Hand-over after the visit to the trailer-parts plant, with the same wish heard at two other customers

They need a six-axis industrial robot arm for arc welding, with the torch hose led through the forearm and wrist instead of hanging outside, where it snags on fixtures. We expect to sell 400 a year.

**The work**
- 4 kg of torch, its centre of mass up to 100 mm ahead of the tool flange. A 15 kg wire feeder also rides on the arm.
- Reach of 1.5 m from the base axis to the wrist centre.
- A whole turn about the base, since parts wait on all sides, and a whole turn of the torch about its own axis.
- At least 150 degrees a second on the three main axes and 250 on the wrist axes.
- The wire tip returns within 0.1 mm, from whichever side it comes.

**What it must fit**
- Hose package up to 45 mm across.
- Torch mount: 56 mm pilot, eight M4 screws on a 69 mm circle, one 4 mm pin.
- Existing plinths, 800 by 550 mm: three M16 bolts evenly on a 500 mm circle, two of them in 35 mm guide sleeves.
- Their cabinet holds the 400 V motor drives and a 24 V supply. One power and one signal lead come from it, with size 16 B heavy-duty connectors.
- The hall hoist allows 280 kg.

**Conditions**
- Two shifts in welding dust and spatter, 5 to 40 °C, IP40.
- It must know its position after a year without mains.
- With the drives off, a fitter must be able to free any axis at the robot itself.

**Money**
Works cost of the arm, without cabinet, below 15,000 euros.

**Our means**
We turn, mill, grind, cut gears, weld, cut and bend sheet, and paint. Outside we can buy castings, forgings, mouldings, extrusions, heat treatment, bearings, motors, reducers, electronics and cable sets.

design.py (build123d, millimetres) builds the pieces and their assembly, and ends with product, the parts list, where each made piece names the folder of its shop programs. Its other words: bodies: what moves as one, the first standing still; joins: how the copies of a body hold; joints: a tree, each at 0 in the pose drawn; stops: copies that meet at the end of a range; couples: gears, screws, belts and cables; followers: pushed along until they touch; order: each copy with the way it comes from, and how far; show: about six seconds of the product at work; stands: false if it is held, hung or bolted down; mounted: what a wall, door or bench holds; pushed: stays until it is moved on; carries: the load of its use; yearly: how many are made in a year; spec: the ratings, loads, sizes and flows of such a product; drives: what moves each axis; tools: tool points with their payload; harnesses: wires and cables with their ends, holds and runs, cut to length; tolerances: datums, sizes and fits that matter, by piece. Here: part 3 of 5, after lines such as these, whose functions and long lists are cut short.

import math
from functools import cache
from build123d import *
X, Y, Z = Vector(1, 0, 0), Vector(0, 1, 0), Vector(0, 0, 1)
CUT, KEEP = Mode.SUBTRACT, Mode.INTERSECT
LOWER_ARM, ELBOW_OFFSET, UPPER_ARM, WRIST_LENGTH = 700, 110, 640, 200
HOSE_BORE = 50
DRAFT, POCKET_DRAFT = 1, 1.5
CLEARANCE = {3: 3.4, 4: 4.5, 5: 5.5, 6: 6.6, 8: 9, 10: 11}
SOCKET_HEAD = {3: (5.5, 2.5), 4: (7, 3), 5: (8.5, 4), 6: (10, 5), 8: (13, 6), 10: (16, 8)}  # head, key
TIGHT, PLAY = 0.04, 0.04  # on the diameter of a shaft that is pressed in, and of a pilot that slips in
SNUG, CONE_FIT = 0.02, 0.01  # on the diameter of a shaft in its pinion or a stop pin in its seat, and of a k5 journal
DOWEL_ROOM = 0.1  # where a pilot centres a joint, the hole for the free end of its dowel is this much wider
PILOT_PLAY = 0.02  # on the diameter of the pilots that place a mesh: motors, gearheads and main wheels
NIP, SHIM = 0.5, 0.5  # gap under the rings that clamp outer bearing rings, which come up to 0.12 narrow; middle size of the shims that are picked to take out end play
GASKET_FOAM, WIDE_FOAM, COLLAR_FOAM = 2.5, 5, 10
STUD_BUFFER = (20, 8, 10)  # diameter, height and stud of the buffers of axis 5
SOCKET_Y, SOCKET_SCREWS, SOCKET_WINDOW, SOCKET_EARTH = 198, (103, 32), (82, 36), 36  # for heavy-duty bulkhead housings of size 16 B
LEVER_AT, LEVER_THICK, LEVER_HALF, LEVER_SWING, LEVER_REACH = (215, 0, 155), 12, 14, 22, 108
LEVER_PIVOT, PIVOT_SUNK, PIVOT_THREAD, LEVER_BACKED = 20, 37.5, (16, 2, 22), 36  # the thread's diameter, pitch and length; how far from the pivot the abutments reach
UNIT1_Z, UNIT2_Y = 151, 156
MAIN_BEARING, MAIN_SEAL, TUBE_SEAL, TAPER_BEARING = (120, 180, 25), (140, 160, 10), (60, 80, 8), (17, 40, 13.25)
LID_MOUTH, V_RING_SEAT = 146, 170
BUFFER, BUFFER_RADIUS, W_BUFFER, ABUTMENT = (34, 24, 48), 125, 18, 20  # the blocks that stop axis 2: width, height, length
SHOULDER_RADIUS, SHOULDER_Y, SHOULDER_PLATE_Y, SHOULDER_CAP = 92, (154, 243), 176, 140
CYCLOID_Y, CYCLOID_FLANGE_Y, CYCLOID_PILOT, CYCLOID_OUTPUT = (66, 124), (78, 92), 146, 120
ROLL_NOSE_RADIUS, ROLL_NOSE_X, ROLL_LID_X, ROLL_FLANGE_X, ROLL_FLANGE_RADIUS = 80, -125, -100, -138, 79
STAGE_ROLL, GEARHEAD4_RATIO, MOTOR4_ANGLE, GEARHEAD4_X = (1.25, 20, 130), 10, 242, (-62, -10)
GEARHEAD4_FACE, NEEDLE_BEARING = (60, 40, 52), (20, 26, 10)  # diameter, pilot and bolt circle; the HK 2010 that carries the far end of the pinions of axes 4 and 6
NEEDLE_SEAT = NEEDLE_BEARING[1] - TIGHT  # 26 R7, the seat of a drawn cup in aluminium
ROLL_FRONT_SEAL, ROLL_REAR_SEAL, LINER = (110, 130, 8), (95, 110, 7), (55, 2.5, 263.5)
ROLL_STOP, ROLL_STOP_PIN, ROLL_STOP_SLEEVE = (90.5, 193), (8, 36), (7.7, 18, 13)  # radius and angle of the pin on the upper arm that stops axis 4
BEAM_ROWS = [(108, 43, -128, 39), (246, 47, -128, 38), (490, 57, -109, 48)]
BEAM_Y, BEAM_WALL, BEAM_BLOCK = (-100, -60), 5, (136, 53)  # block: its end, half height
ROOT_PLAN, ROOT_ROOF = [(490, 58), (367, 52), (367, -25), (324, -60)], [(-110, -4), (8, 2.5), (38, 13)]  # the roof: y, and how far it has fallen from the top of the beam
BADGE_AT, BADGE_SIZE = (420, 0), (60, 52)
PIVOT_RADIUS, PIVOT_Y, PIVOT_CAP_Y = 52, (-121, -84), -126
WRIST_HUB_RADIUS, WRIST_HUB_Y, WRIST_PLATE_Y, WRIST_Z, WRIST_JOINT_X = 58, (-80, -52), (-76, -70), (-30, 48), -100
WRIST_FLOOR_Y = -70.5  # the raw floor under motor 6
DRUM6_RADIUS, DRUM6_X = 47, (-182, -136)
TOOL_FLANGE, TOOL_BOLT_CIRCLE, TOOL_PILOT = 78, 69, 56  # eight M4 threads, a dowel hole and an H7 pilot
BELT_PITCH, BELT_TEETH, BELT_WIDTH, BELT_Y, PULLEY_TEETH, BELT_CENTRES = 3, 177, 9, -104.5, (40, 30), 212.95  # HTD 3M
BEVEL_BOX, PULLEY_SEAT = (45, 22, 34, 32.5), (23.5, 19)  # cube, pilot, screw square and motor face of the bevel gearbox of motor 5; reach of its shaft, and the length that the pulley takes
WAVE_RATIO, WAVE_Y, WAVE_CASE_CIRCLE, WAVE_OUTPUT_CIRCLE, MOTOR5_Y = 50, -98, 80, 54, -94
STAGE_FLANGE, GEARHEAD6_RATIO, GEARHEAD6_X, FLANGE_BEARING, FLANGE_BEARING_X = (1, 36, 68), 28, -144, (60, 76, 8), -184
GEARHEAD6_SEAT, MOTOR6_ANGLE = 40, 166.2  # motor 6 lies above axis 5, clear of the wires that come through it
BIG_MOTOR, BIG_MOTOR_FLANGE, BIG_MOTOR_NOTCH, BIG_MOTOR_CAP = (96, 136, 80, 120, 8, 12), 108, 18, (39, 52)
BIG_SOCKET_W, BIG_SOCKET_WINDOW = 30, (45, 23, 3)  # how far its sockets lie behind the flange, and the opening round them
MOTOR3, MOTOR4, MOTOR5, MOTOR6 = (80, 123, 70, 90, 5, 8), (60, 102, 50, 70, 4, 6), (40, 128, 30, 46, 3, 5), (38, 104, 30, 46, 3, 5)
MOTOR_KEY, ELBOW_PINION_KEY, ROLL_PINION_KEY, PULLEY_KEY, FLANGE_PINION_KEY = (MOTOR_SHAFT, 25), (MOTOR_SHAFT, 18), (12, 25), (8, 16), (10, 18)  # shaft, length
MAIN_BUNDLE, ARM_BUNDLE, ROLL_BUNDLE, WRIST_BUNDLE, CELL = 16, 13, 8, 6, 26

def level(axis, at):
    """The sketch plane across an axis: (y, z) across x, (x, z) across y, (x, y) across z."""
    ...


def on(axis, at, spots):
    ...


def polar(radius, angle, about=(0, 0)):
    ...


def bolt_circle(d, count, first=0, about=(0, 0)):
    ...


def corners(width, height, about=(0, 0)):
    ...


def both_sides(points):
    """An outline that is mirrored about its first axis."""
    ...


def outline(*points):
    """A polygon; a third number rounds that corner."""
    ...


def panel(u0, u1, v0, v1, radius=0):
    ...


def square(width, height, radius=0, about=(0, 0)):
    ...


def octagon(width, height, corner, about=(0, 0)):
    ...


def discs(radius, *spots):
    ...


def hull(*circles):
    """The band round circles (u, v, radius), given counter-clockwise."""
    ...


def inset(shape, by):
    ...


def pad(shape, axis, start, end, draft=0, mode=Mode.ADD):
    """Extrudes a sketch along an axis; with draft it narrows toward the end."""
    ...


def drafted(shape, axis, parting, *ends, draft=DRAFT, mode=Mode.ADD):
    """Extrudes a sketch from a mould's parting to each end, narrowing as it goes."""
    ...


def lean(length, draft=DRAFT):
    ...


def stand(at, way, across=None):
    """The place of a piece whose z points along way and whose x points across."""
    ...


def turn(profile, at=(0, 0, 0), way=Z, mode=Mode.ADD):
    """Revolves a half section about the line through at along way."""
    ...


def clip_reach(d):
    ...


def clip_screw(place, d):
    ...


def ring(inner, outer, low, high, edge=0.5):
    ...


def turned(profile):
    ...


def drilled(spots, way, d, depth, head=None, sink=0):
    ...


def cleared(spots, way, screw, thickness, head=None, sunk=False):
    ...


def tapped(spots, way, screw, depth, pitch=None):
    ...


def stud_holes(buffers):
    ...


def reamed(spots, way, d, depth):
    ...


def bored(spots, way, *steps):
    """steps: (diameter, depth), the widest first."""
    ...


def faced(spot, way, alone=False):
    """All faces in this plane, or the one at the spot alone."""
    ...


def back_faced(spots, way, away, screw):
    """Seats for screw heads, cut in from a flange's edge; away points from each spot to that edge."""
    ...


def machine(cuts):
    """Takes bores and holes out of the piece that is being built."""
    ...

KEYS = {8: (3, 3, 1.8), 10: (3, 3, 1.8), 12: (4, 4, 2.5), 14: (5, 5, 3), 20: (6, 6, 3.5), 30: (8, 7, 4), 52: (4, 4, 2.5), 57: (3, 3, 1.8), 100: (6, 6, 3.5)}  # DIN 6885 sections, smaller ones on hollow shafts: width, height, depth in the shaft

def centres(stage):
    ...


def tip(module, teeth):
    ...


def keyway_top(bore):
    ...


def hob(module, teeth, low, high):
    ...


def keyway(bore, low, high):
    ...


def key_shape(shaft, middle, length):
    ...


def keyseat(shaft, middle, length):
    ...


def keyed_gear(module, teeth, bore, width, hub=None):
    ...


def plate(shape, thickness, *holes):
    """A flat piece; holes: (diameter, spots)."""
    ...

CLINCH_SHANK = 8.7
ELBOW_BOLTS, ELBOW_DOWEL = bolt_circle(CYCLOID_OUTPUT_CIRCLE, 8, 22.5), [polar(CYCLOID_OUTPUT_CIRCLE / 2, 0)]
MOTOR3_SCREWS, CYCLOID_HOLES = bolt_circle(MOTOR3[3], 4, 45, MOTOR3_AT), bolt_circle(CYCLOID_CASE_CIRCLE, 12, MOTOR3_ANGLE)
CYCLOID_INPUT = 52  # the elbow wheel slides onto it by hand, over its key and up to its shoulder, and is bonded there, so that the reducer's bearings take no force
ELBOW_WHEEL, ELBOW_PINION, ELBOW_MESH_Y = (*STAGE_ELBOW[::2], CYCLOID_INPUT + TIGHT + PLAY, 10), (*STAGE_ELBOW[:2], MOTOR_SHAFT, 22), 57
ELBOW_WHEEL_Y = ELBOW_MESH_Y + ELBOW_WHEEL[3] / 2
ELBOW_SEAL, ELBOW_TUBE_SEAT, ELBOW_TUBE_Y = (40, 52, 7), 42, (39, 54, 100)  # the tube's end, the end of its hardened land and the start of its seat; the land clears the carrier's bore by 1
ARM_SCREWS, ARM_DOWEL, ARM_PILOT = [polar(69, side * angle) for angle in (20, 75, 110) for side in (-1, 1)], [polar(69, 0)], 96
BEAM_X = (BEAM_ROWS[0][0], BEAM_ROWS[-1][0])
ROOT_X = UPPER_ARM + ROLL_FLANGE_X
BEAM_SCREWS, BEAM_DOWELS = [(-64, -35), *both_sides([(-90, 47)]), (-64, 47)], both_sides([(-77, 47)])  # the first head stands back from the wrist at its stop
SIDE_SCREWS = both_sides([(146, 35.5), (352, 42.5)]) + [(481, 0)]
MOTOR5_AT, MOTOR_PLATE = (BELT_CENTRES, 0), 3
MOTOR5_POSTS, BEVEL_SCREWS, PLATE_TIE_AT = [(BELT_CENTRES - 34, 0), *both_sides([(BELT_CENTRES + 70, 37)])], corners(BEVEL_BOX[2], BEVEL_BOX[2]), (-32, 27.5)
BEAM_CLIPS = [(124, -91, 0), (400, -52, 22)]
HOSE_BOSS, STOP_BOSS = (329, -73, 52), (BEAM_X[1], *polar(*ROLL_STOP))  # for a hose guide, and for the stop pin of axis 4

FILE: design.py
BEAM_EARTH, ROLL_PIN_SEAT = Vector(432, -66, -32), ROLL_STOP_PIN[1] - ROLL_STOP_SLEEVE[2]
UPPER_ARM_CUTS = [
    faced((0, BEAM_Y[0], 0), -Y), faced((0, MOTOR5_Y, 0), -Y), tapped(on("y", BEAM_Y[0], SIDE_SCREWS), -Y, 5, 12), tapped(on("y", MOTOR5_Y, MOTOR5_POSTS), -Y, 5, 11),
    tapped([Vector(at) - Z * clip_reach(d) for at, d in zip(BEAM_CLIPS, (WRIST_BUNDLE, ROLL_BUNDLE))], -Y, 5, 9.5),
    tapped([HOSE_BOSS], Z, 6, 9), reamed([STOP_BOSS], X, ROLL_STOP_PIN[0], ROLL_PIN_SEAT), tapped([BEAM_EARTH], -Y, 5, 11.5), drilled([(BEAM_X[1], -83.5, 0)], X, 3, 1),  # the last marks the zero of axis 4
    faced((ROOT_X, 0, 0), X), bored([(ROOT_X, 0, 0)], X, (ARM_PILOT, 3.5)), cleared(on("x", ROOT_X, ARM_SCREWS), X, 6, ROOT_X - BEAM_X[1]), reamed(on("x", ROOT_X, ARM_DOWEL), X, 6 + DOWEL_ROOM, 15),
    back_faced(on("x", BEAM_X[1], ARM_SCREWS), -X, [spot.normalized() for spot in on("x", 0, ARM_SCREWS)], 6),
    faced((BEAM_X[0], 0, 0), -X), tapped(on("x", BEAM_X[0], BEAM_SCREWS), -X, 6, 14), reamed(on("x", BEAM_X[0], BEAM_DOWELS), -X, 6, 8)]
# The way of the hose through the root: the lip that keeps the liner in, the socket that turns round the liner's end, and the room of the harness
ROOT_BORE = [(0, 360), (HOSE_BORE / 2 + 0.5, 360), (HOSE_BORE / 2 + 0.5, 371), (LINER[0] / 2 + 1.5, 371.3), (LINER[0] / 2 + 1.5, 378), (42.5, 379), (42.5, ROOT_X), (0, ROOT_X)]


def beam_side(wall=0, run_on=0):
    rows = [(x, half - wall) for x, half, _, _ in BEAM_ROWS]
    return outline(*both_sides([(rows[0][0] - run_on, rows[0][1]), rows[1], (rows[2][0] - wall, rows[2][1])]))


@cache
def upper_arm_skin():
    """Its mould parts at z = 0."""
    (front, rear), (rim, back), (block_end, block_half) = BEAM_X, BEAM_Y, BEAM_BLOCK
    with BuildPart() as arm:
        drafted(outline((front - 2, rim - 2), (rear, rim - 2), *ROOT_PLAN, (front - 2, back)), "z", 0, -60, 60)
        pad(beam_side(), "y", rim, 60, mode=KEEP)
        loft([level("x", x) * outline(*both_sides([*[(y, half - fall) for y, fall in ROOT_ROOF], (70, half - 38)])) for x, half in ((front, 43), *[row[:2] for row in BEAM_ROWS[1:]])], ruled=True, mode=KEEP)
        drafted(outline((174, back - 2), (182, -42, 6), (360, -42), (360, back - 2)), "z", 0, -37, 37)  # pod over motor 5
        with BuildPart():
            drafted(panel(front - 2, block_end, rim - 2, back + 4.5), "z", 0, -block_half, block_half)
            pad(panel(front, block_end, rim, 0), "z", -60, 60, mode=KEEP)
        for side in (-1, 1):  # ribs that run out from the block
            with BuildPart():
                pad(panel(block_end - 4, 200, rim + 3, rim + 10), "z", side * 40, side * block_half, 3)
                pad(outline(*both_sides([(block_end - 4, block_half - 1), (200, 44)])), "y", rim, back, mode=KEEP)
        with BuildPart():
            pad(discs(ROLL_FLANGE_RADIUS), "x", rear - 3, ROOT_X)
            pad(outline((rear - 3, 0), *both_sides([(rear - 1.6, 80), (ROOT_X, 80)])), "y", -80, 80, mode=KEEP)
        pad(discs(7.2, HOSE_BOSS[:2]), "z", HOSE_BOSS[2] - 4, HOSE_BOSS[2], 3)
    return arm.part


@cache
def beam_room():
    """The trough of motor 5, the belt and the harness. All its walls and posts have draft toward the side cover"""
    rim, floor = BEAM_Y[0], BEAM_Y[1] - BEAM_WALL
    with BuildPart() as room:
        pad(beam_side(BEAM_WALL, 2), "y", rim, floor, POCKET_DRAFT)
        pad(panel(186, 390, -33, 33, 4), "y", rim, -47, POCKET_DRAFT)
        pad(panel(377, BEAM_X[1] - BEAM_WALL - 0.5, -41, 41, 6), "y", rim, 0, POCKET_DRAFT)
        posts = [(discs(7, *MOTOR5_POSTS[:1]), MOTOR5_Y), (square(16, 26, 4, (BEAM_CLIPS[0][0], -4)), BEAM_CLIPS[0][1]), (square(16, 24, 4, (HOSE_BOSS[0], 50)), HOSE_BOSS[1] - 8),
                 *[(hull((x, z, 7), (x, 1.3 * z, 7)), MOTOR5_Y) for x, z in MOTOR5_POSTS[1:]], *[(hull((x, z, 7.8), (x, 1.3 * z, 7.8)), rim) for x, z in SIDE_SCREWS[:4]]]
        for shape, top in posts:
            pad(shape, "y", floor, top, POCKET_DRAFT, CUT)
        for shape, top in ((panel(391, 409, 3, 60, 3), BEAM_CLIPS[1][1]), (hull((BEAM_EARTH.X, BEAM_EARTH.Z, 8.5), (BEAM_EARTH.X, -50, 8.5)), BEAM_EARTH.Y),
                           (hull((*SIDE_SCREWS[4], 9.5), (BEAM_X[1], 0, 9.5)), rim), (square(62, 22, 4, (BEAM_X[1], STOP_BOSS[2])), STOP_BOSS[1] - 9)):
            pad(shape, "y", 0, top, POCKET_DRAFT, CUT)
        pad(discs(7.5, BEAM_SCREWS[0]), "x", BEAM_X[0] - 2, BEAM_BLOCK[0] - 4, mode=CUT)
    return room.part


@cache
def upper_arm_casting():
    with BuildPart() as arm:
        add(upper_arm_skin())
        add(beam_room(), mode=CUT)
        turn(ROOT_BORE, way=X, mode=CUT)
    return arm.part


def make_upper_arm():
    with BuildPart() as arm:
        add(upper_arm_casting())
        machine(UPPER_ARM_CUTS)
    return arm.part


SIDE_SCREW_Y, SCALLOP, SCALLOP_Y = BEAM_Y[0] - 6, (134, 188, 30, 60, 4), -113
SIDE_COVER_CUTS = [faced((0, BEAM_Y[0], 0), Y), *[cleared(on("y", top, spots), -Y, 5, BEAM_Y[0] - top, head=(10, SIDE_SCREW_Y - top)) for top, spots in
                                                   ((-128, SIDE_SCREWS[::3]), (-120, SIDE_SCREWS[1:3]), (-112, SIDE_SCREWS[4:]))]]


def side_cover_sections(wall=0):
    return [level("x", x - wall * (x in BEAM_X)) * outline(*both_sides([(BEAM_Y[0], half - wall), (face + 7 + wall / 4, half - 1.5 - wall), (face + wall, flat - wall / 2)])) for x, half, face, flat in BEAM_ROWS]

@cache
def side_cover_skin():
    with BuildPart() as cover:
        loft(side_cover_sections(), ruled=True)
        pad(outline((BEAM_X[0] + 0.4, BEAM_Y[0]), (BEAM_X[0] + 1.2, -140), (BEAM_X[1] - 2, -140), (BEAM_X[1] - 1, BEAM_Y[0])), "z", -60, 60, mode=KEEP)
        pad(square(*BADGE_SIZE, 20, BADGE_AT), "y", -111, -119, 25)
        pad(square(38, 15, 2, BADGE_AT), "y", -118, -121, 10)
        pad(panel(*SCALLOP), "y", BEAM_ROWS[0][2] - 1, SCALLOP_Y, 5, CUT)
    return cover.part


@cache
def side_cover_casting():
    with BuildPart() as cover:
        add(side_cover_skin())
        with BuildPart(mode=CUT):
            loft(side_cover_sections(4), ruled=True)
            pad(inset(panel(*SCALLOP), -4), "y", BEAM_ROWS[0][2] - 1, SCALLOP_Y + 4, 5, CUT)
        for cut in SIDE_COVER_CUTS[1:]:
            pad(discs(8, *[(spot.X, spot.Z) for spot in cut["spots"]]), "y", BEAM_Y[0], cut["spots"][0].Y, 2)
        pad(panel(*SCALLOP), "y", BEAM_ROWS[0][2] - 1, SCALLOP_Y, 5, CUT)
    return cover.part


def make_side_cover():
    with BuildPart() as cover:
        add(side_cover_casting())
        machine(SIDE_COVER_CUTS)
    return cover.part


MOTOR_PLATE_CUTS = [cleared(on("z", MOTOR_PLATE, BEVEL_SCREWS), Z, 4, MOTOR_PLATE, sunk=True)]


def motor_plate_blank():
    posts, (u, v) = [(x - BELT_CENTRES, z) for x, z in MOTOR5_POSTS], PLATE_TIE_AT
    shape = outline(*both_sides([(-43, 24, 4), (-23, 24, 20), (58, 41.5, 4), (79, 42.5, 4), (79, 28, 4), (36, 8, 6)]))
    slots = [hull((x - 2.5, z, 2.75), (x + 2.5, z, 2.75)) for x, z in posts] + [square(6, 3, 1, (u, v - 8.5))]
    return plate(shape - slots, MOTOR_PLATE, (BEVEL_BOX[1] + 0.3, [(0, 0)]))


def make_motor_plate():
    """Carries motor 5 by its bevel gearbox, and a cable tie; its slots tension the belt"""
    with BuildPart() as carrier:
        add(motor_plate_blank())
        machine(MOTOR_PLATE_CUTS)
    return carrier.part


WAVE_SCREWS, WRIST_SCREWS, CAP_SCREWS = bolt_circle(WAVE_CASE_CIRCLE, 8)[1:], bolt_circle(WAVE_OUTPUT_CIRCLE, 6), bolt_circle(95, 3, 60)
PIVOT_FLANGE_X, PIVOT_PARTING = BEAM_X[0] - 8, WAVE_Y
# The wrist harness crosses axis 5 as a flat coil under the pivot cap, which winds on and off the drum of the wire tube
COIL_GUARD_Y, COIL_DRUM, COIL_START, COIL_WRAP = (-111.5, -114.5), 29, (38, 67.5), 515  # radius and angle of its outer tie, and the degrees from there to the inner one
COIL_GUARD_SCREWS = [polar(33, angle) for angle in (112.5, 202.5, 292.5)]
# Where axis 5 meets each buffer, and the spot and outward way of the wrist arm's edge that meets it
TILT_STOPS = [(136, (-68, WRIST_Z[0]), -Z), (-100, (-37, WRIST_Z[1] + 4), Z)]
TILT_BUFFERS = [Rot(0, -angle, 0) * stand(on("y", sum(WRIST_PLATE_Y) / 2, [spot])[0] + out * STUD_BUFFER[1], Y * lean(1) - out) for angle, spot, out in TILT_STOPS]
PIVOT_CUTS = [*stud_holes(TILT_BUFFERS), faced((0, PIVOT_Y[1], 0), Y), bored([(0, PIVOT_Y[1], 0)], Y, (90, PIVOT_Y[1] - WAVE_Y)), tapped(on("y", WAVE_Y, WAVE_SCREWS), Y, 4, 14),
              faced((0, PIVOT_Y[0], 0), -Y), bored([(0, PIVOT_Y[0], 0)], -Y, (86, COIL_GUARD_Y[0] - PIVOT_Y[0])), tapped(on("y", PIVOT_Y[0], CAP_SCREWS), -Y, 3, 8.5),
              tapped(on("y", COIL_GUARD_Y[0], COIL_GUARD_SCREWS), -Y, 3, 8.5), drilled(on("y", COIL_GUARD_Y[0], [polar(COIL_START[0] - 1.5, COIL_START[1])]), -Y, 12, 4),  # the last takes the head of a tie
              back_faced(on("x", PIVOT_FLANGE_X, BEAM_SCREWS), -X, [Y, -Z, Z, Z], 6),
              faced((BEAM_X[0], 0, 0), X), cleared(on("x", BEAM_X[0], BEAM_SCREWS), X, 6, BEAM_X[0] - PIVOT_FLANGE_X), reamed(on("x", BEAM_X[0], BEAM_DOWELS), X, 6, 11)]


@cache
def belt_way(run_on=4):
    """The way of the belt and the wires through the pivot housing"""
    end = BEAM_X[0] + run_on
    with BuildPart() as way:
        drafted(outline(*both_sides([(0, 23), (60, 23), (70, 33), (end - 1, 33)])), "y", PIVOT_PARTING, -123, -90, draft=POCKET_DRAFT)
        pad(outline((0, -95), (0, -115), (54, -115), (PIVOT_FLANGE_X, -122), (end, -122), (end, -91), (58, -91), (52, -95)), "z", -40, 40, mode=KEEP)
        drafted(discs(26), "y", PIVOT_PARTING, *PIVOT_Y, draft=POCKET_DRAFT)
    return way.part


@cache
def pivot_housing_casting():
    with BuildPart() as housing:
        drafted(outline(*both_sides([(20, 36), (PIVOT_FLANGE_X, 41), (BEAM_X[0] + 2, 42)])), "y", PIVOT_PARTING, PIVOT_Y[1] - 2, -128)
        pad(outline((20, -80), (20, -117), (54, -119), (PIVOT_FLANGE_X, -128), (BEAM_X[0], -128), (BEAM_X[0], -80)), "z", -60, 60, mode=KEEP)
        drafted(discs(PIVOT_RADIUS + 0.4), "y", PIVOT_PARTING, *PIVOT_Y)
        with BuildPart():  # flange
            drafted(panel(PIVOT_FLANGE_X - 2.3, BEAM_X[0] + 2, -60, 60), "y", PIVOT_PARTING, -112, BEAM_Y[1] + 4)
            pad(outline(*both_sides([(-112, BEAM_BLOCK[1] + 0.4, 4), (PIVOT_PARTING, BEAM_BLOCK[1] + 0.8), (BEAM_Y[1] + 4, BEAM_BLOCK[1], 4)])), "x", 90, BEAM_X[0], mode=KEEP)
        seats = [(place * Pos(side * along, 0, lean(15))).position for place, side in zip(TILT_BUFFERS, (1, -1)) for along in (-10.5, 10.5)]
        pad(outline((PIVOT_FLANGE_X + 1, -14), *[(spot.X, spot.Z) for spot in seats], (PIVOT_FLANGE_X + 1, 30)), "y", -88, -62, DRAFT)  # gusset that carries the buffers
        pad(outline((PIVOT_FLANGE_X - 3, 9.8 - BEAM_BLOCK[1]), (PIVOT_FLANGE_X - 3, -BEAM_BLOCK[1] - 3), (PIVOT_FLANGE_X + 9.8, -BEAM_BLOCK[1] - 3)), "y", -50, -73, DRAFT, CUT)  # clears the wrist
        pad(discs(6.3, (62, 2)), "y", -117, -126, 2)  # zero mark of axis 5
        pad(panel(30, 62, 30, 46, 4), "y", PIVOT_PARTING, PIVOT_Y[1] - 2, 2)
        add(belt_way(), mode=CUT)
    return housing.part


def make_pivot_housing():
    with BuildPart() as housing:
        add(pivot_housing_casting())
        machine(PIVOT_CUTS)
    return housing.part


CAP_THICK = PIVOT_Y[0] - PIVOT_CAP_Y
PIVOT_CAP = [(0, 6), (17, 6), (26, 1.5), (41.5, 1.5), (41.5, -2, 0.4), (42.9, -2, 0.4), (42.9, 0), (PIVOT_RADIUS, 0), (PIVOT_RADIUS, CAP_THICK - 1, 0.5), (43.5, CAP_THICK - 1), (43, CAP_THICK),
             (34, CAP_THICK), (33, CAP_THICK + 0.5), (27, CAP_THICK + 0.5), (18, CAP_THICK + 3.5), (0, CAP_THICK + 3.5)]
PIVOT_CAP_CUTS = [cleared(on("z", CAP_THICK - 1, CAP_SCREWS), Z, 3, CAP_THICK - 1, sunk=True)]
TUBE_SEAT, DRUM_END_Y, DRUM_GATE = 13, -123, (16, 50)  # the gate by which the harness enters the drum: its width, and how far round it lies from the tie
WIRE_TUBE = [(COIL_DRUM / 2 - 2.5, DRUM_END_Y, 0.6), (COIL_DRUM / 2, DRUM_END_Y, 0.6), (COIL_DRUM / 2, COIL_GUARD_Y[0], 0.3), (7.2, COIL_GUARD_Y[0]), (7.2, WRIST_PLATE_Y[0]),
             ((TUBE_SEAT + TIGHT) / 2, WRIST_PLATE_Y[0]), ((TUBE_SEAT + TIGHT) / 2, WRIST_FLOOR_Y, 0.3), (4.5, WRIST_FLOOR_Y, 1), (4.5, COIL_GUARD_Y[1], 3), (COIL_DRUM / 2 - 2.5, COIL_GUARD_Y[1])]
WIRE_TUBE_CUTS = [drilled([(*polar(COIL_DRUM / 2, DRUM_GATE[1]), COIL_GUARD_Y[1] - 2)], Vector(*polar(1, DRUM_GATE[1])), 3, 3)]  # for the tie


def make_pivot_cap():
    with BuildPart() as cap:
        turn(PIVOT_CAP)
        machine(PIVOT_CAP_CUTS)
    return cap.part


def make_wire_tube():
    """Turns with the wrist, so that the harness lies still in it."""
    with BuildPart() as tube:
        turn(WIRE_TUBE)
        pad(panel(0, COIL_DRUM, -DRUM_GATE[0] / 2, DRUM_GATE[0] / 2), "z", DRUM_END_Y, COIL_GUARD_Y[1], mode=CUT)
        machine(WIRE_TUBE_CUTS)
    return tube.part


COIL_GUARD_THICK = COIL_GUARD_Y[0] - COIL_GUARD_Y[1]
COIL_GUARD_CUTS = [cleared(on("z", COIL_GUARD_THICK, COIL_GUARD_SCREWS), Z, 3, COIL_GUARD_THICK, sunk=True)]


def coil_guard_blank():
    radius, angle = COIL_START
    slots = [Rot(0, 0, angle) * panel(*span, -2, 2, 0.5) for span in ((radius - 5, radius - 2.5), (radius + 2.5, radius + 8))]
    return plate(discs(42.7) - panel(27, 50, -14, 14, 3) - slots, COIL_GUARD_THICK, (COIL_DRUM + 1, [(0, 0)]))


def make_coil_guard():
    """The floor on which the coil slides; it keeps the harness off the pulley and the belt"""
    with BuildPart() as guard:
        add(coil_guard_blank())
        machine(COIL_GUARD_CUTS)
    return guard.part


# ---------------------------------------------------------------- wrist, axis 6
MOTOR6_AT = polar(centres(STAGE_FLANGE), MOTOR6_ANGLE)  # (y, z)
JOINT_SCREWS, JOINT_DOWELS, JOINT_BOLTS = ([(y, z) for z in (-22, 41)] for y in (-38, -53, -68))  # the screws go in from behind, the bolts from the front
MOTOR6_SCREWS, JOINT_BLOCK_X, WRIST_EARTH = bolt_circle(MOTOR6[3], 4, 45, MOTOR6_AT), -128, Vector(-22, -62, -33)
WRIST_COVER_SCREWS, RETAINER_SCREWS = [polar(53, angle) for angle in (-125, -45, 55, 125)], bolt_circle(85.5, 6, MOTOR6_ANGLE + 30)
WRIST_CLIP = stand(on("y", -62, [polar(19, -60)])[0], Y, on("y", 0, [polar(1, 210)])[0])
WRIST_ARM_CUTS = [faced((0, WRIST_HUB_Y[0], 0), -Y), bored([(0, WRIST_HUB_Y[0], 0)], -Y, (70, WRIST_PLATE_Y[0] - WRIST_HUB_Y[0])), reamed([(0, WRIST_FLOOR_Y, 0)], Y, TUBE_SEAT, 7),
                  faced((0, WRIST_HUB_Y[1], 0), Y), cleared(on("y", WRIST_FLOOR_Y, WRIST_SCREWS), Y, 4, 6, sunk=True), tapped(on("y", WRIST_HUB_Y[1], WRIST_COVER_SCREWS), Y, 4, 11),
                  tapped([clip_screw(WRIST_CLIP, WRIST_BUNDLE)], Y, 5, 9.5), tapped([WRIST_EARTH], Y, 5, 11.5),
                  faced((WRIST_JOINT_X, 0, 0), -X), cleared(on("x", WRIST_JOINT_X, JOINT_SCREWS), -X, 4, 8), back_faced(on("x", WRIST_JOINT_X + 8, JOINT_SCREWS), X, [Y, Y], 4),
                  reamed(on("x", WRIST_JOINT_X, JOINT_DOWELS), -X, 4, 10), tapped(on("x", WRIST_JOINT_X, JOINT_BOLTS), -X, 4, 12.5)]
HOOD_X, HOOD_HALF, HOOD_TOP, HOOD_WALL = (WRIST_JOINT_X + 13, 46), 22.5, -28, 2
WRIST_GASKET = [(-20.5, 20.5), (-1.5, 21.2), (21.2, 20.7, 1.5)]  # half its outline about motor 6: at the floor, the rim and the top of the hood


@cache
def wrist_arm_casting():
    """Its mould parts at the outer face of the plate."""
    (low, high), (parting, back), floor, z = WRIST_Z, WRIST_PLATE_Y, WRIST_FLOOR_Y, MOTOR6_AT[1]
    with BuildPart() as arm:
        drafted(discs(WRIST_HUB_RADIUS + 0.4), "y", parting, *WRIST_HUB_Y)
        pad(outline((WRIST_JOINT_X - 1, low), (-20, low), (-20, high + 5), (WRIST_JOINT_X - 1, high)), "y", parting, back, DRAFT)
        pad(panel(WRIST_JOINT_X - 1, WRIST_JOINT_X + 10.5, low, high - 1), "y", parting, -30, DRAFT)
        pad(panel(WRIST_JOINT_X + 4, -30, z - 25, z + 25), "y", back, WRIST_HUB_Y[1], DRAFT)  # a rib on either side of motor 6
        pad(discs(48.5), "y", WRIST_HUB_Y[1], floor, POCKET_DRAFT, CUT)
        pad(panel(WRIST_JOINT_X - 5, 0, z - 21, z + 21), "y", -30, floor, POCKET_DRAFT, CUT)
        split(bisect_by=level("x", WRIST_JOINT_X), keep=Keep.TOP)
        screw = clip_screw(WRIST_CLIP, WRIST_BUNDLE)
        pad(discs(6, (screw.X, screw.Z)), "y", floor, screw.Y, 3)
        pad(hull((WRIST_EARTH.X, WRIST_EARTH.Z, 6.5), (1.25 * WRIST_EARTH.X, 1.25 * WRIST_EARTH.Z, 6.5)), "y", floor, WRIST_EARTH.Y, 3)
    return arm.part


def make_wrist_arm():
    with BuildPart() as arm:
        add(wrist_arm_casting())
        machine(WRIST_ARM_CUTS)
    return arm.part


def wrist_hood(wall=0):
    (front, rear), half = HOOD_X, HOOD_HALF - wall
    with BuildPart() as hood:
        pad(Pos(0, MOTOR6_AT[1]) * outline(*both_sides([(front, half), (rear - wall, half, 20 - wall)])), "y", WRIST_HUB_Y[1], HOOD_TOP - wall, DRAFT)
        fillet(hood.edges().group_by(Axis.Y)[-1].filter_by(lambda edge: edge.center().X > front + 1), 3 - wall)
    return hood.part


def make_wrist_cover():
    """Hood over motor 6 and its plugs."""
    rim = WRIST_HUB_Y[1]
    with BuildPart() as cover:
        pad(discs(WRIST_HUB_RADIUS), "y", rim, rim + 3)
        add(wrist_hood())
        add(wrist_hood(HOOD_WALL), mode=CUT)
        pad(discs(CLEARANCE[4] / 2, *WRIST_COVER_SCREWS), "y", rim, rim + 3, mode=CUT)
    return cover.part


def make_wrist_gasket():
    """Sits round motor 6, behind its screws, and closes the mouth of the hood"""
    return plate(outline(*both_sides(WRIST_GASKET)) - motor_section(MOTOR6), GASKET_FOAM)


# Levels of the flange and what it carries run along x
RING_GEAR_BORE, RING_GEAR_X, TAIL_X = 57, (-176, -158, -148), (-144, -135)
FLANGE_PINION = (*STAGE_FLANGE[:2], FLANGE_PINION_KEY[0], 21.5, (NEEDLE_BEARING[0], 10))
FLANGE_PINION_X = RING_GEAR_X[2] - 1 - FLANGE_PINION[3]  # its teeth end 1 short of the circlip
FLANGE_SEAL, TAIL_SEAL, TAIL_SEAL_X = (63, 73, 5), (55, 61, 4), -139
FLANGE_HOUSING_CUTS = [faced((DRUM6_X[0], 0, 0), -X), bored([(DRUM6_X[0], 0, 0)], -X, (FLANGE_BEARING[1], FLANGE_BEARING_X + FLANGE_BEARING[2] - DRUM6_X[0]), (72, 38), (TAIL_SEAL[1], TAIL_SEAL_X - DRUM6_X[0]), (56, 51)),
                       tapped(on("x", DRUM6_X[0], RETAINER_SCREWS), -X, 3, 10.5),
                       faced((WRIST_JOINT_X, 0, 0), X), bored(on("x", WRIST_JOINT_X, [MOTOR6_AT]), X, (GEARHEAD6_SEAT, WRIST_JOINT_X - RING_GEAR_X[1] + 2), (NEEDLE_SEAT, WRIST_JOINT_X - FLANGE_PINION_X),
                                                              (NEEDLE_BEARING[0] + 2, WRIST_JOINT_X - FLANGE_PINION_X + 4)),
                       tapped(on("x", WRIST_JOINT_X, JOINT_SCREWS), X, 4, 10), tapped(on("x", WRIST_JOINT_X, MOTOR6_SCREWS), X, 3, 10.5),
                       reamed(on("x", WRIST_JOINT_X, JOINT_DOWELS), X, 4, 6), cleared(on("x", WRIST_JOINT_X, JOINT_BOLTS), X, 4, WRIST_JOINT_X - JOINT_BLOCK_X)]


@cache
def flange_housing_casting():
    """Its mould parts at the front of the joint block."""
    (low, high), parting = WRIST_Z, JOINT_BLOCK_X
    with BuildPart() as housing:
        turn([(0, DRUM6_X[0]), (DRUM6_RADIUS, DRUM6_X[0]), (DRUM6_RADIUS + 0.9, DRUM6_X[1], 3), (38, DRUM6_X[1]), (37, DRUM6_X[1] + 4), (0, DRUM6_X[1] + 4)], way=X)
        pad(hull((*MOTOR6_AT, GEARHEAD6_SEAT / 2 + 4.5), (-25, 5, 26)), "x", parting, RING_GEAR_X[1] - 6, DRAFT)
        pad(hull((*MOTOR6_AT, GEARHEAD6_SEAT / 2 + 3), (-25, 5, 24)), "x", RING_GEAR_X[1] - 6, FLANGE_PINION_X - 8, 20)
        pad(panel(-75.2, -27, low, high + 5, 5), "x", parting, WRIST_JOINT_X, DRAFT)
        pad(outline((-63, 0), (-20, 0), (-20, high, 4), (-63, high, 4)), "x", parting, -142, 8)
        pad(panel(-66, -42, high, high + 7, 1.5), "x", parting, WRIST_JOINT_X - 6, DRAFT)  # seat and stud for the calibration tool
        pad(discs(3.5, (WRIST_JOINT_X - 7, -36)), "z", high + 4, high + 10, 5)
        drafted(panel(-78, -70, 9, 16, 2), "x", parting, -140, WRIST_JOINT_X - 6)  # side rib
        pad(discs(HOSE_BORE / 2 + 1.5), "x", DRUM6_X[1] + 4, WRIST_JOINT_X, mode=CUT)  # the way of the welding hose
    return housing.part


def make_flange_housing():
    with BuildPart() as housing:
        add(flange_housing_casting())
        machine(FLANGE_HOUSING_CUTS)
    return housing.part


FLANGE_SEAT_END = RING_GEAR_X[0] - NIP  # the seat ends inside the bearing, so that the ring gear is pressed home on the inner ring
FLANGE = [(TOOL_PILOT / 2, -WRIST_LENGTH, 0.5), (TOOL_FLANGE / 2, -WRIST_LENGTH, 1), (TOOL_FLANGE / 2, -192, 0.5), (FLANGE_SEAL[0] / 2, -192), (FLANGE_SEAL[0] / 2, FLANGE_BEARING_X, 0.4),
          (FLANGE_BEARING[0] / 2, FLANGE_BEARING_X), (FLANGE_BEARING[0] / 2, FLANGE_SEAT_END, 0.4), ((RING_GEAR_BORE + 1.5 * TIGHT) / 2, FLANGE_SEAT_END), ((RING_GEAR_BORE + 1.5 * TIGHT) / 2, TAIL_X[0], 0.4),
          (TAIL_SEAL[0] / 2, TAIL_X[0]), (TAIL_SEAL[0] / 2, TAIL_X[1], 0.8), (HOSE_BORE / 2, TAIL_X[1], 0.8), (HOSE_BORE / 2, 3 - WRIST_LENGTH), (TOOL_PILOT / 2, 3 - WRIST_LENGTH)]
FLANGE_KEY, FLANGE_GROOVE = (RING_GEAR_BORE, -160, 16), (54, RING_GEAR_X[2], RING_GEAR_X[2] + 2.15)  # the groove is that of DIN 471 57 x 2
FLANGE_CUTS = [tapped(on("z", -WRIST_LENGTH, bolt_circle(TOOL_BOLT_CIRCLE, 8, 22.5)), -Z, 4, 9.5), reamed(on("z", -WRIST_LENGTH, [polar(TOOL_BOLT_CIRCLE / 2, 90)]), -Z, 4, 9),
               drilled([(TOOL_FLANGE / 2 - 3, 0, -WRIST_LENGTH)], -Z, 2, 0.5)]  # zero mark of axis 6
RING_GEAR = [(RING_GEAR_BORE / 2, RING_GEAR_X[0], 0.5), (32.5, RING_GEAR_X[0], 0.3), (32.5, RING_GEAR_X[1]), (tip(*STAGE_FLANGE[::2]), RING_GEAR_X[1], 0.3), (tip(*STAGE_FLANGE[::2]), RING_GEAR_X[2], 0.3), (RING_GEAR_BORE / 2, RING_GEAR_X[2], 0.3)]
RETAINER_X = -191
RETAINER = [(33, RETAINER_X), (DRUM6_RADIUS, RETAINER_X, 0.5), (DRUM6_RADIUS, DRUM6_X[0] - NIP, 0.3), (FLANGE_BEARING[1] / 2 + PLAY, DRUM6_X[0] - NIP, 0.3),
            (FLANGE_BEARING[1] / 2 + PLAY, FLANGE_BEARING_X), (FLANGE_SEAL[1] / 2, FLANGE_BEARING_X, 0.3), (FLANGE_SEAL[1] / 2, RETAINER_X + 1.5), (33, RETAINER_X + 1.5)]
RETAINER_CUTS = [cleared(on("z", RETAINER_X, RETAINER_SCREWS), -Z, 3, DRUM6_X[0] - RETAINER_X, sunk=True),
                 drilled([(TOOL_FLANGE / 2 + 3, 0, RETAINER_X)], -Z, 2, 0.5)]  # zero mark of axis 6


def make_tool_flange():
    d, low, high = FLANGE_GROOVE
    with BuildPart() as flange:
        turn(FLANGE)
        pad(discs(40) - discs(d / 2), "z", low, high, mode=CUT)
        keyseat(*FLANGE_KEY)
        machine(FLANGE_CUTS)
    return flange.part


def make_ring_gear():
    with BuildPart() as gear:
        turn(RING_GEAR)
        keyway(RING_GEAR_BORE, *RING_GEAR_X[::2])
        hob(*STAGE_FLANGE[::2], *RING_GEAR_X[1:])
    return gear.part


def make_flange_pinion():
    return keyed_gear(*FLANGE_PINION)


def make_bearing_retainer():
    with BuildPart() as retainer:
        turn(RETAINER)
        machine(RETAINER_CUTS)
    return retainer.part


# ---------------------------------------------------------------- standard parts
BUTTON_HEAD = {3: (5.7, 2), 4: (7.6, 2.5), 5: (9.5, 3), 6: (10.5, 4), 8: (14, 5)}


def hexagon(flats):
    return outline(*bolt_circle(flats / math.cos(math.pi / 6), 6))


@cache
def make_screw(standard):
    kind, size = standard.split(" M")
    d, length = map(int, size.split("x"))
    head, key = (SOCKET_HEAD if kind == "ISO4762" else BUTTON_HEAD)[d]
    shape, top, socket = {"ISO4762": ([(d / 2, 0), (head / 2, 0), (head / 2, d, d / 10)], d, 0.55 * d),
                          "ISO7380": ([(d / 2, 0), (head / 2, 0), (head / 2, 0.1 * d), (0.39 * head, 0.37 * d), (0.25 * head, 0.55 * d)], 0.55 * d, 0.33 * d),
                          "ISO10642": ([(d / 2, -0.62 * d), (1.12 * d, 0)], 0, 0.44 * d)}[kind]
    with BuildPart() as screw:
        turn([(0, -length), (d / 2, -length, d / 10), *shape, (0, top)])
        pad(hexagon(key), "z", top, top - socket, mode=CUT)
    return screw.part


def make_set_screw(d, length):
    with BuildPart() as screw:
        turn([(0, -length), (d / 2, -length, 0.12 * d), (d / 2, 0), (0, 0)])
        pad(hexagon(d / 2), "z", 0, -2, mode=CUT)
    return screw.part


@cache
def make_dowel(d, length):
    return turned([(0, 0), (d / 2, 0, d / 10), (d / 2, length, d / 10), (0, length)])


@cache
def make_washer(inner, outer, thickness):
    return plate(discs(outer / 2) - discs(inner / 2), thickness)


def make_clinch_nut():
    return turned([(3, -0.9), (CLINCH_SHANK / 2, -0.9), (CLINCH_SHANK / 2, 0), (5.5, 0), (5.5, 4), (3, 4)])


@cache
def make_key(shaft, length):
    with BuildPart() as key:
        pad(key_shape(shaft, 0, length), "x", shaft / 2 - KEYS[shaft][2], keyway_top(shaft) - 0.2)
    return key.part


@cache
def make_oil_plug():
    with BuildPart() as plug:
        turn([(0, -12), (8, -12, 1), (8, 0), (10.5, 0), (10.5, 3, 0.5), (0, 3)])
        pad(hexagon(8), "z", 3, -4.5, mode=CUT)
    return plug.part


def make_lever_screw():
    r, shoulder, (d, _, length) = (LEVER_PIVOT - PLAY) / 2, PIVOT_SUNK + LEVER_THICK + 0.5, PIVOT_THREAD
    with BuildPart() as screw:
        turn([(0, -length), (d / 2, -length, 1.2), (d / 2, 0), (r, 0), (r, shoulder), (15, shoulder), (15, shoulder + 5, 0.8), (0, shoulder + 5)])
        pad(hexagon(8), "z", shoulder + 5, shoulder - 2, mode=CUT)
    return screw.part


def make_circlip():
    """DIN 471, with its plier lugs."""
    r = FLANGE_GROOVE[0] / 2
    shape = discs(r + 4.2, (-1.3, 0)) + (discs(r + 7.3) & panel(0, 40, -9, 9)) - discs(r) - panel(0, 40, -2.5, 2.5)
    return plate(shape, 1.95, (2.5, both_sides([(r + 3.5, 5.8)])))


@cache
def make_bearing_ring(size, outer):
    bore, outside, width = size
    pitch, middle, ridge = (bore + outside) / 4, width / 2, width / 4
    face, rim = (pitch + 0.25, outside / 2) if outer else (pitch - 0.25, bore / 2)
    return turned([(rim, 0, width / 20), (rim, width, width / 20), (face, width), (face, middle + ridge + 0.35 * (not outer)), (pitch + ridge + 0.1 + 0.15 * outer, middle),
                   (face, middle - ridge - 0.35 * (not outer)), (face, 0)])


@cache
def make_needle_bearing():
    """A drawn cup and its needles, which run on the pinion's ground hub."""
    bore, outside, width = NEEDLE_BEARING
    return turned(ring(bore + 0.03, outside, 0, width, 0.6))


@cache
def make_taper_cup():
    return turned([(15.45, 0), (TAPER_BEARING[1] / 2, 0, 0.8), (TAPER_BEARING[1] / 2, 11), (18.02, 11)])


@cache
def make_taper_cone():
    bore, _, width = TAPER_BEARING
    return turned([(bore / 2, 1.25), (12, 1.25), (12, 2.8), (16.05, 2.8), (17.85, 10.5), (14, 11.4), (14, width), (bore / 2, width, 0.8)])


@cache
def make_shaft_seal(size):
    """The open side, with the lip's spring, faces the oil at +z."""
    shaft, outside, width = size
    shape = [(0.93, 0), (1, 0.1), (1, 0.9), (0.93, 1), (0.74, 1), (0.74, 0.28), (0.4, 0.28), (0.4, 0.92), (0.2, 0.92), (0, 0.72), (0.2, 0.28), (0.22, 0)]
    return turned([(shaft / 2 + a * (outside - shaft) / 2, b * width) for a, b in shape])


def make_o_ring(motor):
    with BuildPart() as o_ring:
        Torus(motor[2] / 2 - 1.5, 1)
    return o_ring.part


def make_v_ring():
    """Its lip bears on the lower arm."""
    r, face = V_RING_SEAT / 2, UNIT2_Y - SHOULDER_Y[0]
    return turned([(r - 1, 6), (r - 1, 12), (r + 4, 12), (r + 4, 7.5), (r + 1.8, 6.5), (r + 6, face + 0.3), (r + 5.2, face - 0.5), (r + 0.5, 6)])


@cache
def make_buffer():
    with BuildPart() as buffer:
        pad(square(*BUFFER[:2], 2), "z", 0, BUFFER[2])
        pad(discs(3), "z", 0, 12, mode=CUT)
    return buffer.part


@cache
def make_stud_buffer():
    d, height, stud = STUD_BUFFER
    return turned([(0, -stud), (3, -stud, 0.6), (3, 0), (d / 2, 0), (d / 2, height, 1), (0, height)])


@cache
def make_sealing_cap(d, depth):
    return turned([(0, 0), (d / 2 + 0.2, 0, 0.7), (d / 2 + 0.2, -depth, 0.7), (d / 2 - 2.5, -depth), (d / 2 - 2.5, -2), (0, -2)])


@cache
def make_clip(d):
    """A rubber-lined P-clip on z = 0, the bundle along y, the screw on +x."""
    width, hole, r = (15, 6.4, d / 2 + 2.5) if d > 10 else (10, 5.3, d / 2 + 1.2)
    with BuildPart() as clip:
        pad(discs(r, (0, r + 0.1)) + panel(0, clip_reach(d) + width / 2, 0, 2) - discs(d / 2, (0, r + 0.1)), "y", -width / 2, width / 2)
        pad(discs(hole / 2, (clip_reach(d), 0)), "z", 0, 2, mode=CUT)
    return clip.part


def clip_eye(place, d):
    return (place * Pos(0, 0, d / 2 + (2.6 if d > 10 else 1.3))).position


def make_battery():
    return turned([(0, -26), (CELL / 2, -26, 1), (CELL / 2, 26, 1), (0, 26)])


@cache
def make_base_socket():
    """Bulkhead housing with its insert, the two terminals of its leading earth contact, locking lugs and protective cap."""
    with BuildPart() as socket:
        pad(square(113, 43, 4), "z", 0, 4)
        pad(square(93, 41, 3), "z", 4, 33, 1)
        pad(square(73, 33, 3), "z", 0, -20)
        for side in (-1, 1):
            pad(square(18, 46, 2, (side * 36, 0)), "z", 10, 18)
            pad(square(7, 10, 1, (side * SOCKET_EARTH, 0)), "z", 0, -20)
        pad(discs(CLEARANCE[4] / 2, *corners(*SOCKET_SCREWS)), "z", 0, 4, mode=CUT)
    return socket.part


# ---------------------------------------------------------------- motors and reducers
def motor_length(size):
    return size[1] + BIG_MOTOR_CAP[1] * (size == BIG_MOTOR)


def motor_room(size):
    s, l = size[0], motor_length(size)
    steps = [(0.1, -0.05), (0.1, 0.12), (0.23, 0.12), (0.23, 0.58), (0.33, 0.58), (0.33, 0.76), (0.27, 0.76), (0.27, 0.93), (0.1, 0.93), (0.1, 0.97)]
    return [(0, 0.05 * l), *[(a * s + 0.05 * (a == 0.1), -b * l) for a, b in steps], (0, -0.97 * l)]


def motor_section(size):
    """The case behind the flange; its corners are notched for the screws."""
    s, _, _, circle, screw, _ = size
    notch = BIG_MOTOR_NOTCH if size == BIG_MOTOR else s / 2 - circle / math.sqrt(8) + SOCKET_HEAD[screw][0] / 2 + 0.4
    return square(s, s) - [square(2 * notch, 2 * notch, 0, corner) for corner in corners(s, s)]


@cache
def make_motor(size):
    s, length, pilot, circle, screw, flange = size
    with BuildPart() as motor:
        pad(motor_section(size), "z", -flange, -length)
        if size == BIG_MOTOR:
            pad(octagon(BIG_MOTOR_FLANGE, BIG_MOTOR_FLANGE, 5), "z", 0, -flange)
            pad(discs(BIG_MOTOR_CAP[0]) + panel(-20, 20, 0, s / 2 + 3), "z", -length, -motor_length(size))
        else:
            pad(square(s, s, s / 20), "z", 0, -flange)
        pad(discs((pilot - PILOT_PLAY) / 2), "z", 0, 3)
        if size == MOTOR5:  # it comes bolted to its gearbox, with its sockets in a block on one side
            pad(panel(-14, 14, s / 2, s / 2 + 10, 1), "z", -65, -82)
        else:
            pad(discs(CLEARANCE[screw] / 2, *bolt_circle(circle, 4, 45)), "z", 0, -flange, mode=CUT)
        if size in (MOTOR4, MOTOR6):  # their resolvers have round caps
            pad(square(s, s) - discs(round(0.42 * s)), "z", -0.8 * length, -length, mode=CUT)
        for at, out in MOTOR_SOCKETS[size]:
            extrude(stand(at, out) * square(s / 4.5, s / 4.5, 1), amount=(BIG_MOTOR_FLANGE - s) / 2 if size == BIG_MOTOR else 3, dir=-out)
        turn(motor_room(size), mode=CUT)
    return motor.part

MOTOR_SOCKETS = {BIG_MOTOR: [((-BIG_MOTOR_FLANGE / 2, v, -BIG_SOCKET_W), -X) for v in (11, -11)], MOTOR3: [((u, 0, -MOTOR3[1] - 3), -Z) for u in (-14, 14)],  # power, feedback
                 MOTOR4: [((-33, 0, w), -X) for w in (-50, -74)], MOTOR5: [((u, 25, -85), -Z) for u in (9, -9)], MOTOR6: [((0, v, -MOTOR6[1] - 3), -Z) for v in (-9, 9)]}


def make_rotor(size, shaft, reach, seat=0, key=0, screw=0):
    """Shaft, magnet drum, brake disc and resolver rotor; seat is the length that the pinion takes."""
    s, l, end = size[0], motor_length(size), (shaft + SNUG * bool(screw)) / 2
    steps = [(0.1, 0.96), (0.1, 0.92), (0.14, 0.92), (0.14, 0.83), (0.1, 0.83), (0.1, 0.635), (0.29, 0.635), (0.29, 0.61), (0.1, 0.61), (0.1, 0.55), (0.22, 0.55), (0.22, 0.125), (0.1, 0.125)]
    with BuildPart() as rotor:
        turn([(0, -0.96 * l), *[(a * s, -b * l) for a, b in steps], (0.1 * s, reach - seat), (end, reach - seat), (end, reach, 0.4), (0, reach)])
        if key:
            keyseat(shaft, reach - seat / 2, key)
        if screw:
            pad(discs(screw / 2), "z", reach, reach - 12, mode=CUT)
    return rotor.part


def make_brake(size):
    return turned(ring(0.24 * size[0], 0.66 * size[0], -0.76 * motor_length(size), -0.64 * motor_length(size)))


def make_resolver(size):
    return turned(ring(0.3 * size[0], 0.54 * size[0], -0.93 * motor_length(size), -0.82 * motor_length(size)))


def gearhead(d, length, motor):
    return [(d / 4 + 0.05, 0), (d / 2, 0), (d / 2, 6 - length), (motor[0] / 2 - 0.5, 6 - length), (motor[0] / 2 - 0.5, -length), (motor[2] / 2, -length), (motor[2] / 2, 3.2 - length),
            (0.4 * d, 3.2 - length), (0.4 * d, -14), (d / 4 + 0.05, -14)]


GEARHEAD4, GEARHEAD6 = (GEARHEAD4_FACE[0], GEARHEAD4_X[1] - GEARHEAD4_X[0]), (GEARHEAD6_SEAT - PILOT_PLAY, WRIST_JOINT_X + 6 - GEARHEAD6_X)  # diameter, length
ADAPTER_THREADS, GEARHEAD4_THREADS = bolt_circle(MOTOR4[3], 4, MOTOR4_ANGLE + 45), bolt_circle(GEARHEAD4_FACE[2], 4, 45)


def make_gearhead4():
    with BuildPart() as case:
        turn(gearhead(*GEARHEAD4, MOTOR4))
        pad(discs((GEARHEAD4_FACE[1] - PILOT_PLAY) / 2) - discs(15.5), "z", 0, 3.5)
        pad(discs(2.5, *GEARHEAD4_THREADS), "z", 0, -10, mode=CUT)
        pad(Rot(0, 0, MOTOR4_ANGLE) * square(MOTOR4[0], MOTOR4[0], 3) - discs(26) - discs(2, *ADAPTER_THREADS), "z", -GEARHEAD4[1], 7 - GEARHEAD4[1])
    return case.part


def make_gearhead6():
    with BuildPart() as case:
        turn(gearhead(*GEARHEAD6, MOTOR6))
        pad(square(MOTOR6[0], MOTOR6[0], 2) - discs(16.5) - discs(CLEARANCE[3] / 2, *bolt_circle(MOTOR6[3], 4, 45)), "z", -GEARHEAD6[1], 6 - GEARHEAD6[1])
    return case.part


MITRE_GEAR = (9, 14)  # pitch radii at the toe and the heel of both gears in the bevel gearbox


def make_bevel_case():
    """Its mounting face lies on z = 0, and motor 5 stands off toward +x."""
    cube, pilot, _, face = BEVEL_BOX
    middle = (0, -cube / 2)
    with BuildPart() as case:
        pad(square(cube, cube, 2), "z", 0, -cube)
        pad(discs(pilot / 2), "z", 0, 2)
        pad(square(MOTOR5[0], MOTOR5[0], 2, middle), "x", cube / 2, face)
        turn([(0, 2), (6.05, 2), (6.05, -8), (15, -8), (15, 8 - cube), (6.05, 8 - cube), (6.05, 2 - cube), (0, 2 - cube)], mode=CUT)
        pad(discs(MITRE_GEAR[1] + 0.2, middle), "x", 0, face, mode=CUT)
        pad(discs(MOTOR5[2] / 2, middle), "x", face - 3.2, face, mode=CUT)
        pad(discs(2, *BEVEL_SCREWS), "z", 0, -9, mode=CUT)
    return case.part


def make_bevel_shaft():
    (shaft, key), (reach, seat), (toe, heel), middle, end = PULLEY_KEY, PULLEY_SEAT, MITRE_GEAR, -BEVEL_BOX[0] / 2, 2.1 - BEVEL_BOX[0]
    with BuildPart() as output:
        turn([(0, end), (6, end), (6, middle + toe), (toe - 0.1, middle + toe), (heel - 0.1, middle + heel), (heel - 0.1, -8.1), (6, -8.1), (6, reach - seat), (shaft / 2, reach - seat), (shaft / 2, reach, 0.4), (0, reach)])
        keyseat(shaft, reach - seat / 2, key)
    return output.part


def make_bevel_rotor():
    (toe, heel), apex = MITRE_GEAR, BEVEL_BOX[3]
    with BuildPart() as rotor:
        add(make_rotor(MOTOR5, 8, apex - heel, 12))
        turn([(0, 12), (heel - 0.1, 12), (heel - 0.1, apex - heel), (toe - 0.1, apex - toe), (0, apex - toe)])
    return rotor.part


def make_planet_carrier(size, reach, seat, shaft, key):
    (d, length), end = size, (shaft + SNUG) / 2
    with BuildPart() as carrier:
        turn([(0, 13 - length), (0.39 * d, 13 - length), (0.39 * d, -14.2), (d / 4, -14.2), (d / 4, reach - seat), (end, reach - seat), (end, reach, 0.4), (0, reach)])
        keyseat(shaft, reach - seat / 2, key)
        pad(discs(2), "z", reach, reach - 12, mode=CUT)
    return carrier.part


def make_cycloid_case():
    (near, _), (low, high), pilot = CYCLOID_Y, CYCLOID_FLANGE_Y, (CYCLOID_PILOT - PLAY) / 2
    with BuildPart() as case:
        turn([(60.1, near), (pilot, near, 0.7), (pilot, low), (88, low), (88, high, 0.7), (pilot, high), (pilot, 110, 2), (60.1, 110), (60.1, 98.1), (66.1, 98.1), (66.1, 73.9), (60.1, 73.9)])
        machine([cleared(on("z", high, [(x, -z) for x, z in CYCLOID_HOLES]), Z, 6, high - low, head=(11, 6))])
    return case.part


def make_cycloid_carrier():
    (near, face), r = CYCLOID_Y, (CYCLOID_OUTPUT - PLAY) / 2
    with BuildPart() as carrier:
        turn([(28.1, near), (r, near), (r, 74), (66, 74), (66, 98), (r, 98), (r, face, 0.7), (ELBOW_TUBE_SEAT / 2, face, 0.5), (ELBOW_TUBE_SEAT / 2, ELBOW_TUBE_Y[2]), (28.1, ELBOW_TUBE_Y[2]), (28.1, 92.1), (32.1, 92.1), (32.1, 79.9), (28.1, 79.9)])
        pad(discs(4, *ELBOW_BOLTS), "z", face, face - 19, mode=CUT)
        pad(discs(3, *ELBOW_DOWEL), "z", face, face - 8, mode=CUT)
    return carrier.part


def make_cycloid_input():
    seat, end = (CYCLOID_INPUT + TIGHT) / 2, ELBOW_WHEEL_Y - ELBOW_WHEEL[3]
    with BuildPart() as sleeve:
        turn([(21, end), (seat, end, 0.4), (seat, ELBOW_WHEEL_Y), (28, ELBOW_WHEEL_Y), (28, 80), (32, 80), (32, 92), (28, 92), (28, 99), (21, 99)])
        keyseat(CYCLOID_INPUT, ELBOW_MESH_Y, 8)
    return sleeve.part


def make_wave_case():
    with BuildPart() as case:
        turn([(10.1, WAVE_Y), (45 - PLAY / 2, WAVE_Y, 0.5), (45 - PLAY / 2, -86, 0.5), (31.1, -86), (31.1, -87.9), (34.1, -87.9), (34.1, -95.1), (10.1, -95.1)])
        pad(discs(CLEARANCE[4] / 2, *bolt_circle(WAVE_CASE_CIRCLE, 8)), "z", WAVE_Y, -86, mode=CUT)
    return case.part


def make_wave_output():
    face = WRIST_PLATE_Y[0]
    with BuildPart() as output:
        turn([(24.6, -95), (34, -95), (34, -88), (31, -88), (31, -85), (35 - PLAY / 2, -85), (35 - PLAY / 2, face, 0.5), (10.1, face), (10.1, -86.9), (24.6, -86.9)])
        pad(discs(2, *WRIST_SCREWS), "z", face, face - 8, mode=CUT)
    return output.part


def make_wave_generator():
    with BuildPart() as generator:
        turn([(8, -110), (10, -110, 0.4), (10, -94.9), (24.5, -94.9), (24.5, -87), (10, -87), (10, -78), (8, -78)])
        pad(panel(9.2, 12, -6, 6), "z", -110, BELT_Y + 6, mode=CUT)
    return generator.part


def pulley_radius(teeth):
    return teeth * BELT_PITCH / (2 * math.pi)


BELT_LEAN = math.asin((pulley_radius(PULLEY_TEETH[0]) - pulley_radius(PULLEY_TEETH[1])) / BELT_CENTRES)
BELT_RUN = BELT_CENTRES * math.cos(BELT_LEAN)


def make_pulley(teeth, bore):
    """Flanged HTD 3M pulley about its middle; the large one has a flat in its bore, the small one a hub with a keyway and a set screw over it."""
    r = pulley_radius(teeth) - 0.38
    with BuildPart() as pulley:
        pad(discs(r) - [Rot(0, 0, k * 360 / teeth) * outline((r + 0.2, -1.2), (r + 0.2, 1.2), (r - 1.3, 0.65), (r - 1.3, -0.65)) for k in range(teeth)], "z", -5, 5)
        for side in (-1, 1):
            pad(discs(r + 2), "z", 5 * side, 6 * side)
        if teeth == PULLEY_TEETH[1]:
            pad(discs(10), "z", 6, 13)
            pad(discs(2, (0, 9.5)), "x", 0, 11, mode=CUT)
            keyway(bore, -6, 13)
        pad(discs(bore / 2) - panel(9.2, 12, -6, 6), "z", -6, 13, mode=CUT)
    return pulley.part


def belt_point(along, out):
    """A point of the belt, so far round its pitch line from the top of the large pulley, and so far outside it."""
    for centre, radius, angle, wrap in ((0, pulley_radius(PULLEY_TEETH[0]), math.pi / 2 - BELT_LEAN, 0), (BELT_CENTRES, pulley_radius(PULLEY_TEETH[1]), math.pi / 2 - BELT_LEAN, math.pi - 2 * BELT_LEAN),
                                        (BELT_CENTRES, pulley_radius(PULLEY_TEETH[1]), BELT_LEAN - math.pi / 2, 0), (0, pulley_radius(PULLEY_TEETH[0]), BELT_LEAN - math.pi / 2, 2 * math.pi)):
        length = radius * wrap or BELT_RUN
        if along <= length:
            u, v = polar(radius + out, math.degrees(angle - along / radius * bool(wrap)), (centre, 0))
            return (u, v) if wrap else (u + along * math.sin(angle), v - along * math.cos(angle))
        along -= length
